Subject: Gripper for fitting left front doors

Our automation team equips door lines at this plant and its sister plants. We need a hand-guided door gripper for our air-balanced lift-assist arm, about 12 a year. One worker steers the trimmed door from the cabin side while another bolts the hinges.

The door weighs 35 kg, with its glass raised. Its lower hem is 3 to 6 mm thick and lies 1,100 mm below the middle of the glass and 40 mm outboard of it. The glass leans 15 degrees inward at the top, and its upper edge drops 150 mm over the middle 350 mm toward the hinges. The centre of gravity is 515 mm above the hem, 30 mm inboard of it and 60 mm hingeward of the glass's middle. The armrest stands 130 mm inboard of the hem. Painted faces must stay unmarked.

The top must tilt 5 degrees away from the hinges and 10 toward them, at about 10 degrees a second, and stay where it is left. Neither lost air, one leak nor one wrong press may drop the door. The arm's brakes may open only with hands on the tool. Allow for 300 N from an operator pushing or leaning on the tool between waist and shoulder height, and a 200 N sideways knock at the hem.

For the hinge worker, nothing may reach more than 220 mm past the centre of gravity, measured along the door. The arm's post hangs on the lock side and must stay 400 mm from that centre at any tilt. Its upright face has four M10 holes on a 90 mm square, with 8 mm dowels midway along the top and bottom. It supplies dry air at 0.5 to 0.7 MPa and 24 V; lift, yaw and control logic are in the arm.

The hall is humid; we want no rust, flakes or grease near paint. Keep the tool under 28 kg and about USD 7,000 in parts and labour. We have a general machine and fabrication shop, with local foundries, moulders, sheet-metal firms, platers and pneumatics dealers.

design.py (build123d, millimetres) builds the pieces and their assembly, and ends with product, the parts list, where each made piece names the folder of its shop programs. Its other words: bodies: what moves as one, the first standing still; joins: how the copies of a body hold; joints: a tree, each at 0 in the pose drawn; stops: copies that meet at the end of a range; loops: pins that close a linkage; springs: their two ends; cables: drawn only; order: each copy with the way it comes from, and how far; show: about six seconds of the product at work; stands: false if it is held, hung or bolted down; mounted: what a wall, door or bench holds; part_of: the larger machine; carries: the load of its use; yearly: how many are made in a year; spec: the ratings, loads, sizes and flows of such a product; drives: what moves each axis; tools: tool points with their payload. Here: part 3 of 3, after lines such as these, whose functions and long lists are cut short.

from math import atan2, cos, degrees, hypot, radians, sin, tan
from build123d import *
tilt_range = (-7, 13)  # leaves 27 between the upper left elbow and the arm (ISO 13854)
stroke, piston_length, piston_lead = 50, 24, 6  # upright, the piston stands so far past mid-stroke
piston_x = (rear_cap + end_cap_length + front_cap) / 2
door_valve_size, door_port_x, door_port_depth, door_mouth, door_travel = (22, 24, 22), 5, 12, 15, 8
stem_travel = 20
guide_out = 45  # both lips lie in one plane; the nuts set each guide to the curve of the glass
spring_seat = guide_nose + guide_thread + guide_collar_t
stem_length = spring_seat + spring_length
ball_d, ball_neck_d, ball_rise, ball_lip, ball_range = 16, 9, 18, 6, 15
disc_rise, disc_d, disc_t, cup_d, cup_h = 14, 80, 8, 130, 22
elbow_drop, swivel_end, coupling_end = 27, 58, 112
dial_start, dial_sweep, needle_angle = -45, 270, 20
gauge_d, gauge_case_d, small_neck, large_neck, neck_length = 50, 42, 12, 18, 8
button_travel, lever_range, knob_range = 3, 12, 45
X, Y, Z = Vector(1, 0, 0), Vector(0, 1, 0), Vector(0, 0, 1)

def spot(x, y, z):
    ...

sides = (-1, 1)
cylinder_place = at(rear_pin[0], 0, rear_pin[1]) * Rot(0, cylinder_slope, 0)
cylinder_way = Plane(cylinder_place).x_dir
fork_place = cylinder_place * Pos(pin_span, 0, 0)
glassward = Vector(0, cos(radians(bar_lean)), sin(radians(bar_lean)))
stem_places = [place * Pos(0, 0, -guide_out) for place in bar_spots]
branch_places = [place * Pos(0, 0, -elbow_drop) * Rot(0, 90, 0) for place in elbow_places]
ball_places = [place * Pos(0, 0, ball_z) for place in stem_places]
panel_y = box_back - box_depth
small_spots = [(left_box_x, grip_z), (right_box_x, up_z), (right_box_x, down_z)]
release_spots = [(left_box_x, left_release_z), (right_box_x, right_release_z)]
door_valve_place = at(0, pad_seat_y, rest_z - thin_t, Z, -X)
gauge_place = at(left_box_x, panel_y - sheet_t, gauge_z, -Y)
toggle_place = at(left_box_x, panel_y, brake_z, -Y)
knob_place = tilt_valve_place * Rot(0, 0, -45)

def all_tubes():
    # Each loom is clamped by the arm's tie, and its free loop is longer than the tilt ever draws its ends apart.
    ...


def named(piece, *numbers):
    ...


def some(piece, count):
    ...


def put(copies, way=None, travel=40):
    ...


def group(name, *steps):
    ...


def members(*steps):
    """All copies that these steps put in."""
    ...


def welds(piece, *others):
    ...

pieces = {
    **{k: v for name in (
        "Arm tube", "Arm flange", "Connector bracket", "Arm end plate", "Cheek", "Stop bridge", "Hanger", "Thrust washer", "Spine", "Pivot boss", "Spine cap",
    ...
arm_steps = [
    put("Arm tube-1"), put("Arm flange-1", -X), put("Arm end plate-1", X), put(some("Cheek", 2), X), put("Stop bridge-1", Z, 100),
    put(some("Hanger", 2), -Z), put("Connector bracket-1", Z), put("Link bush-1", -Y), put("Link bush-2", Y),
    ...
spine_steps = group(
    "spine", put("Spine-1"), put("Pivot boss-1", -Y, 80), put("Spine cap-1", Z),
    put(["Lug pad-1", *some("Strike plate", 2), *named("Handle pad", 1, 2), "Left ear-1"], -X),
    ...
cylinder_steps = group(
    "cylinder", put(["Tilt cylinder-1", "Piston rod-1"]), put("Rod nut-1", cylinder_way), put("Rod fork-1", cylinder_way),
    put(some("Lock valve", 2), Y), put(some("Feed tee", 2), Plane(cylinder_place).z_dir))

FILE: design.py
def cup_steps(n):
    toward_hose = Plane(branch_places[n - 1]).z_dir
    return [
        group(f"guide {n}", put(f"Stem guide-{n}"), put(f"Guide nut-{2 * n - 1}", -glassward, 80)), put(f"@guide {n}", glassward, 80),
        put(f"Guide nut-{2 * n}", -glassward, 70),
        group(f"stem {n}", put(f"Stem-{n}"), put(f"Stem washer-{2 * n - 1}", glassward), put([f"Ball socket-{n}", f"Ball stud-{n}"], glassward),
              put(f"Stem spring-{n}", -glassward, 130)), put(f"@stem {n}", glassward, 130),
        put(f"Stem washer-{2 * n}", -glassward), put(f"Hose elbow-{n}", -glassward), put(f"Hose swivel-{n}", toward_hose),
        put(f"Hose coupling-{n}", toward_hose), put([f"Cup disc-{n}", f"Vacuum cup-{n}"], glassward)]


neck_steps = group(
    "neck", put("Cup bar-1"), put(some("Neck plate", 2), -glassward), put(some("Bar rib", 2), -glassward), put(some("Neck sleeve", 2), X, 50),
    put("Neck tie-1", -Y), *cup_steps(1), *cup_steps(2))


def handle_frame(n, elbow_name, outrigger):
    out, ends = sides[n - 1] * X, (2 * n - 1, 2 * n)
    return [put(f"Upright-{n}"), put(f"{outrigger}-2", -Z), put(f"Grip-{n}", Z), put(f"{outrigger}-1", Z), put(some(elbow_name, 2), -out),
            put(named("Gusset", *ends), -Y), put(named("Tube cap", *ends), -Y), put(named("Handle flange", *ends), -out)]


def box_shell(n, name, face_nuts):
    out = sides[n - 1] * X
    clinch = [{"put": named("Box nut", 2 * n - 1, 2 * n), "path": [list(out * 25), list(-Y * 60)]}]
    clinch += [{"put": named("Face nut", *face_nuts[k::2]), "path": [list(Y * 8), list(-s * X * 15), list(-Y * 30)]} for k, s in enumerate(sides)]
    return [group(name.lower(), put(f"{name}-1"), *clinch, put(f"Box grommet-{n}", Z)),
            put("@" + name.lower(), -Y, 70), put(named("Box screw", 2 * n - 1, 2 * n), -out)]


left_handle_steps = group(
    "left handle", *handle_frame(1, "Long elbow", "Left outrigger"),
    group("hood", put("Sensor hood-1"), put("Hand sensor-1", -Z), put(named("Sensor screw", 1, 2), Z)), put("@hood", Z), put(some("Hood screw", 4), Z),
    group("reflector", put("Reflector bracket-1"), put("Reflector-1", Z), put(some("Reflector screw", 2), Z)), put("@reflector", -Z),
    put(some("Bracket screw", 4), -Z), *box_shell(1, "Left box", range(1, 5)),
    group("left face", put("Left face-1"), put(["Gauge-1", "Gauge dial-1", "Gauge needle-1", "Gauge lens-1"], -Y), put("Gauge nut-1", Y),
          put(["Brake valve-1", "Brake lever-1"], Y), put(["Release valve-1", "Release button-1"], Y), put(["Button valve-1", "Button-1"], Y),
          put(["Ring nut-1", "Ring nut-4", "Guard ring-1", *named("Legend plate", 1, 2, 3)], -Y), put("Blanking plug-2", -Z, 12)),
    put("@left face", -Y, 50), put(named("Face screw", 1, 2, 3, 4), -Y))

right_handle_steps = group(
    "right handle", *handle_frame(2, "Short elbow", "Right outrigger"), put("Sensor shelf-1", X), put("Tape plate-1", -Z),
    put("Hand sensor-2", -Z), put(named("Sensor screw", 3, 4), Z), put("Reflective tape-1", Z), *box_shell(2, "Right box", range(5, 13)),
    group("right face", put("Right face-1"), put(["Button valve-2", "Button-2"], Y), put(["Button valve-3", "Button-3"], Y),
          put(["Release valve-2", "Release button-2"], Y), put(["Ring nut-2", "Ring nut-3", "Guard ring-2", *named("Legend plate", 4, 5, 6)], -Y),
          put(named("Blanking plug", 3, 4), -Z, 12)),
    group("selector", put("Selector plate-1"), put(["Tilt valve-1", "Tilt spindle-1"], Y), put("Tilt collar-1", -Y), put(["Tilt knob-1", "Knob lever-1"], -Y)),
    put("@right face", -Y, 50), put("@selector", -Y, 50), put(named("Face screw", *range(5, 13)), -Y))

spine_fittings = [
    neck_steps, put("@neck", Z, 130), put(some("Neck bolt", 2), -X, 70), put(some("Neck nut", 2), X),
    left_handle_steps, put("@left handle", -Y, 100), put(named("Handle screw", *range(1, 9)), -X, 20),
    right_handle_steps, put("@right handle", -Y, 100), put(named("Handle screw", *range(9, 17)), X, 14),
    {"put": ["Hose tie-1", "Elbow tie-1", "Upright tie-1", *some("Lead tie", 2)], "in_place": "tied"}, {"put": ["Spiral wrap-1"], "in_place": "wound"},
]

buttons = {"grip": ("Button-1", small_spots[0]), "up": ("Button-2", small_spots[1]), "down": ("Button-3", small_spots[2]),
           "left release": ("Release button-1", release_spots[0]), "right release": ("Release button-2", release_spots[1])}
moving = {
    "cylinder": ["Tilt cylinder-1", *some("Lock valve", 2), *some("Feed tee", 2)],
    "rod": ["Piston rod-1", "Rod nut-1", "Rod fork-1", "Fork pin-1", "Pin clip-2"],
    **{f"{level} stem": [*named("Stem washer", 2 * n - 1, 2 * n), *[f"{p}-{n}" for p in ("Stem", "Ball socket", "Hose elbow", "Hose swivel", "Hose coupling")]]
       for n, level in enumerate(("high", "low"), 1)},
    **{f"{level} cup": [f"{p}-{n}" for p in ("Ball stud", "Cup disc", "Vacuum cup")] for n, level in enumerate(("high", "low"), 1)},
    **{f"{name} button": [copy] for name, (copy, _) in buttons.items()},
    "door plunger": ["Door plunger-1", "Plunger head-1"],
    "brake lever": ["Brake lever-1"],
    "needle": ["Gauge needle-1"],
    "tilt knob": ["Tilt spindle-1", "Tilt knob-1", "Knob lever-1"],
}
on_spine = [c for c in members(spine_steps, *spine_fittings) if not any(c in copies for copies in moving.values())]


def joint(name, kind, on, moves, point, axis, span=None, **more):
    return {"name": name, "type": kind, "on": on, "moves": moves, "at": list(point), "axis": list(axis), **({"range": span} if span else {}), **more}


product = {
    "name": "Car door handling gripper",
    "yearly": 12,
    "pieces": pieces,
    "bodies": {"arm": members(*arm_steps), "spine": on_spine, **moving},
    # Screws in tapped holes go in with medium thread lock; the clinch nuts are the hardened kind for stainless sheet.
    "joins": [
        *welds("Arm tube-1", "Arm flange-1", "Arm end plate-1", *some("Hanger", 2)), *welds("Arm flange-1", *some("Hanger", 2), "Connector bracket-1"),
        *welds("Arm end plate-1", *some("Cheek", 2)), *welds("Stop bridge-1", *some("Cheek", 2)),
        *welds("Spine-1", "Pivot boss-1", "Spine cap-1", "Lug pad-1", *some("Handle pad", 4), "Hose ledge-1", "Left ear-1", "Right ear-1",
               *some("Fork plate", 2), *some("Strike plate", 2)),
        *[j for web in some("Rest web", 2) for j in welds(web, "Rest-1", *some("Fork plate", 2))],
        *welds("Lug pad-1", "Lug-1"), *welds("Rest-1", *some("Fork plate", 2), *some("Rest rib", 4)),
        *welds("Cup bar-1", *some("Neck plate", 2), *some("Bar rib", 2)),
        *[j for n in (1, 2) for j in welds(f"Neck plate-{n}", *some("Neck sleeve", 2), "Neck tie-1", f"Bar rib-{n}")],
        *[j for n in (1, 2) for j in welds(f"Fork plate-{n}", *named("Rest rib", n, n + 2))],
        *[j for k, copy in enumerate(some("Long elbow", 2) + some("Short elbow", 2), 1)
          for j in welds(copy, f"Handle flange-{k}", f"Tube cap-{k}", f"Gusset-{k}") + welds(f"Upright-{(k + 1) // 2}", copy, f"Gusset-{k}")],
        *[j for n, side in enumerate(("Left", "Right"), 1) for copy in some(f"{side} outrigger", 2) for j in welds(copy, f"Upright-{n}", f"Grip-{n}")],
        *welds("Right outrigger-1", "Sensor shelf-1"), *welds("Right outrigger-2", "Tape plate-1"),
        *[[copy, "Pivot boss-1", "press"] for copy in some("Pivot bush", 2)],
        *[[f"Link bush-{n}", eye, "press"] for n, eye in enumerate([*some("Hanger", 2), "Lug-1", "Lug-1"], 1)],
        *[[copy, "Spine-1", "crimp"] for copy in some("Rivet nut", 2)],
        *[[copy, "Left box-1", "press"] for copy in named("Box nut", 1, 2) + some("Face nut", 4)],
        *[[copy, "Right box-1", "press"] for copy in named("Box nut", 3, 4) + named("Face nut", *range(5, 13))],
        *[[f"Legend plate-{n}", "Left face-1" if n < 4 else "Right face-1", "glue"] for n in range(1, 7)],
        *[[f"Cap peg-{n}", f"Cheek-{n}", "press"] for n in (1, 2)],  # an m6 dowel, lightly tight and shut in between cap and shims
        # Push-in ports grip by a collet and seal by an O-ring
        *[[f"{a}-{n}", f"{b}-{n}", "press"] for n in (1, 2) for a, b in (("Hose swivel", "Hose elbow"), ("Hose coupling", "Hose swivel"), ("Feed tee", "Lock valve"))],
        *[[f"Blanking plug-{n}", copy, "press"] for n, copy in enumerate(["Multi-connector-1", "Button valve-1", "Button valve-3", "Release valve-2"], 1)],
        # The vacuum's threads are screwed together with anaerobic sealant
        *[[f"{a}-{n}", f"{b}-{n}", "glue"] for n in (1, 2) for a, b in (("Stem", "Ball socket"), ("Stem", "Hose elbow"), ("Ball stud", "Cup disc"))],
        ["Tilt knob-1", "Tilt spindle-1", "press"],  # pushed onto the spindle's flat, and held by its spring clip
        ["Reflective tape-1", "Tape plate-1", "glue"], ["Tube clip-1", "Fork plate-1", "glue"],
        ["Hose tie-1", "Long elbow-1", "tie"], ["Elbow tie-1", "Short elbow-1", "tie"], ["Arm tie-1", "Arm tube-1", "tie"],
        *[[copy, "Left outrigger-1", "tie"] for copy in some("Lead tie", 2)], *[["Upright tie-1", copy, "tie"] for copy in ("Upright-1", "Spiral wrap-1")],
    ],
    # The handles are bolted to their pads at one height, and have no joint for setting it
    "joints": [
        joint("tilt", "hinge", "arm", "spine", spot(0, 0, 0), Y, list(tilt_range)),
        joint("cylinder swing", "hinge", "arm", "cylinder", cylinder_place.position, Y),
        # The stop bolts end the stroke 3 mm short of the cylinder's own ends.
        joint("stroke", "slide", "cylinder", "rod", cylinder_place.position + cylinder_way * piston_x, cylinder_way,
              [s * stroke / 2 - piston_lead for s in sides]),
        # The round stems can also turn in their guides, as far as their tubes let them
        *[j for n, level in enumerate(("high", "low"), 1) for j in (
            joint(f"{level} stem", "slide", "spine", f"{level} stem", stem_places[n - 1].position + glassward * guide_out, -glassward, [0, stem_travel]),
            joint(f"{level} cup", "ball", f"{level} stem", f"{level} cup", ball_places[n - 1].position, glassward, [-ball_range, ball_range],
                  holds_by=[f"Ball socket-{n}", f"Ball stud-{n}"]))],
        *[joint(name, "slide", "spine", f"{name} button", spot(x, panel_y, z), Y, [0, button_travel], holds_by="hand")
          for name, (_, (x, z)) in buttons.items()],
        joint("door present", "slide", "spine", "door plunger", door_valve_place.position, -Z, [0, door_travel], holds_by="load"),  # the seated door presses it 4 to 5.5
        joint("brake", "hinge", "spine", "brake lever", toggle_place.position - Y * neck_length / 2, X, [-2 * lever_range, 0],
              holds_by=["Brake valve-1", "Brake lever-1"]),
        joint("tilt selector", "hinge", "spine", "tilt knob", knob_place.position, Y, [-knob_range, knob_range], holds_by="hand"),  # tilts only while held
        joint("vacuum", "hinge", "spine", "needle", gauge_place.position, -Y, [dial_start - needle_angle, dial_start + dial_sweep - needle_angle],
              holds_by="load"),
    ],
    "loops": [{"between": ["rod", "spine"], "at": list(fork_place.position), "axis": list(Y)}],
    "stops": [{"joint": "tilt", "at": end, "between": [f"Strike plate-{n}", f"Stop bolt-{n}"]} for n, end in enumerate(tilt_range, 1)],
    "springs": [{"copy": f"Stem spring-{n}", "from": ["spine", list(place.position + glassward * spring_seat)],
                 "to": [f"{level} stem", list(place.position + glassward * stem_length)]}
                for n, (level, place) in enumerate(zip(("high", "low"), stem_places), 1)],
    # 0.6 MPa gives 633 N on the rod side and 754 N on the cap side; the lever is 117 mm at least, and the seals take 8 %.
    # The lock valves shut the air in when the selector is let go or the supply fails, and their throttles set the speed.
    # Shut-in air is no brake: the tilt gives about a degree as the door's weight comes on, which the operator trims out.
    "drives": [{"joint": "tilt", "by": ["Tilt cylinder-1", "Piston rod-1"], "rated": 68, "peak": 81, "speed": 10}],
    "tools": [{"on": "Rest-1", "at": list(spot(60, 200, -250)), "payload_kg": 35}],  # the door's centre of gravity
    # The lines end at the connector bracket. The balancer's control cabinet, with the grip memory, is part of the carrier, and is left out.
    # Air, 0.6 MPa, 120 l/min: "drive" through the 6 mm bulkhead union, the other eleven lines through the multi-connector.
    #   stop:    "control air" > brake toggle > "run". Without "run" the carrier brakes and vents "enable"; the cups stay sucked.
    #   enable:  on with "run" and a hand on the left grip. It alone feeds the selector and the "up" and "down" buttons,
    #            so the tilt takes both hands. Up and down work with the tool empty as well as loaded.
    #   tilt:    selector > "extend" and "retract" > feed tees > lock valves. Each tee's branch pilots the other valve.
    #   grip:    "control air" > grip button > "grip", which sets the memory, and that holds "drive" on.
    #   vacuum:  ejector > holding valve > filter > sensing valve > tube > cup, twice. The sensing valves lie in series between
    #            "drive" and "proof"; they and the "gauge" line read the cups' side, so the gauge also shows what is held without air.
    #   door:    "door air" > door valve > "door". Only with "door" and "proof" does the carrier change to its loaded balance.
    #   release: "control air" > left release > "release link" > right release > "release". While it is on, the lift bleeds slowly toward its
    #            empty balance. Only once the door's weight is off the tool does the carrier's load-sensing valve pass "release" on, to reset
    #            the memory and give "blow-off". A door that hangs free only sinks, and stays sucked.
    # 24 V, 25 mA each, fused at 1 A in the carrier, comes through a supply plug to each hand sensor, whose signal goes back the same way.
    # With no hand on a grip the carrier brakes. It counts a hand only if that beam has been clear since the last release, so a dirty or
    # blocked one stops the tool.
    "cables": all_tubes(),
    "order": [
        *arm_steps, spine_steps, put("@spine", X, 80), put(some("Thrust washer", 2), X, 60), put(some("Pivot shim", 2), X, 60),
        put("Pivot pin-1", -Y, 110),
        put("Pivot cap-1", -Y), put("Cap screw-1", -Y), put("Pivot cap-2", Y), put("Cap screw-2", Y),
        cylinder_steps, put("@cylinder", -Z, 70), put(["Clevis pin-1", "Fork pin-1"], -Y, 70), put(some("Pin clip", 2), -Z, 25),
        *spine_fittings,
    ],

    "show": [
        {"move": {"tilt selector": 40, "tilt": -6, "vacuum": -65}, "seconds": 1.2},
        {"move": {"tilt selector": 0, "door present": 5, "high stem": 8, "low stem": 8, "high cup.tilt": 4, "low cup.lean": 3}, "seconds": 0.8},
        {"move": {"grip": 3, "vacuum": 110}, "seconds": 0.5},
        {"move": {"grip": 0, "up": 3, "tilt selector": -40, "tilt": 12}, "seconds": 1.8},
        {"move": {"up": 0, "tilt selector": 40, "tilt": 0}, "seconds": 1},
        {"move": {"tilt selector": 0, "brake": -2 * lever_range}, "seconds": 0.3},
        {"move": {"left release": 3, "right release": 3, "vacuum": -65}, "seconds": 0.4},
        {"move": {"left release": 0, "right release": 0, "door present": 0, "high stem": 0, "low stem": 0, "high cup.tilt": 0,
                  "low cup.lean": 0, "brake": 0}, "seconds": 0.7},
    ],
    "carries": [{"on": some("Door pad", 2), "newtons": 350}],
    "spec": {"grams": 26100,
             "mates": [["Arm flange-1", "holes 90"]],
             "volts": 24,
             "loads": [{"joint": "stroke", "newtons": 880},  # the cylinder at 0.7 MPa: 116 N m against a stop
                       {"on": "Grip-1", "newtons": 300, "way": [0, 1, 0]}, {"on": "Grip-2", "newtons": 300, "way": [0, 0, -1]},
                       {"on": "Door pad-2", "newtons": 200, "way": [-1, 0, 0]},
                       *[{"on": copy, "newtons": 175, "way": [0, 0, -1]} for copy in some("Cup disc", 2)]],  # the door on the cups alone
             "flows": [{"of": "air", "bar": -0.6, "bore": 3.5, "in": list((ball * Pos(0, 0, disc_rise + disc_t + 2)).position),
                        "out": list((branch * Pos(0, 0, coupling_end - 4)).position)} for ball, branch in zip(ball_places, branch_places)]},
    "stands": False,
    "mounted": ["Arm flange-1"],  # it hangs on the carrier, whose travel, lift and yaw are left out
    "part_of": "pneumatic lift-assist manipulator",
}
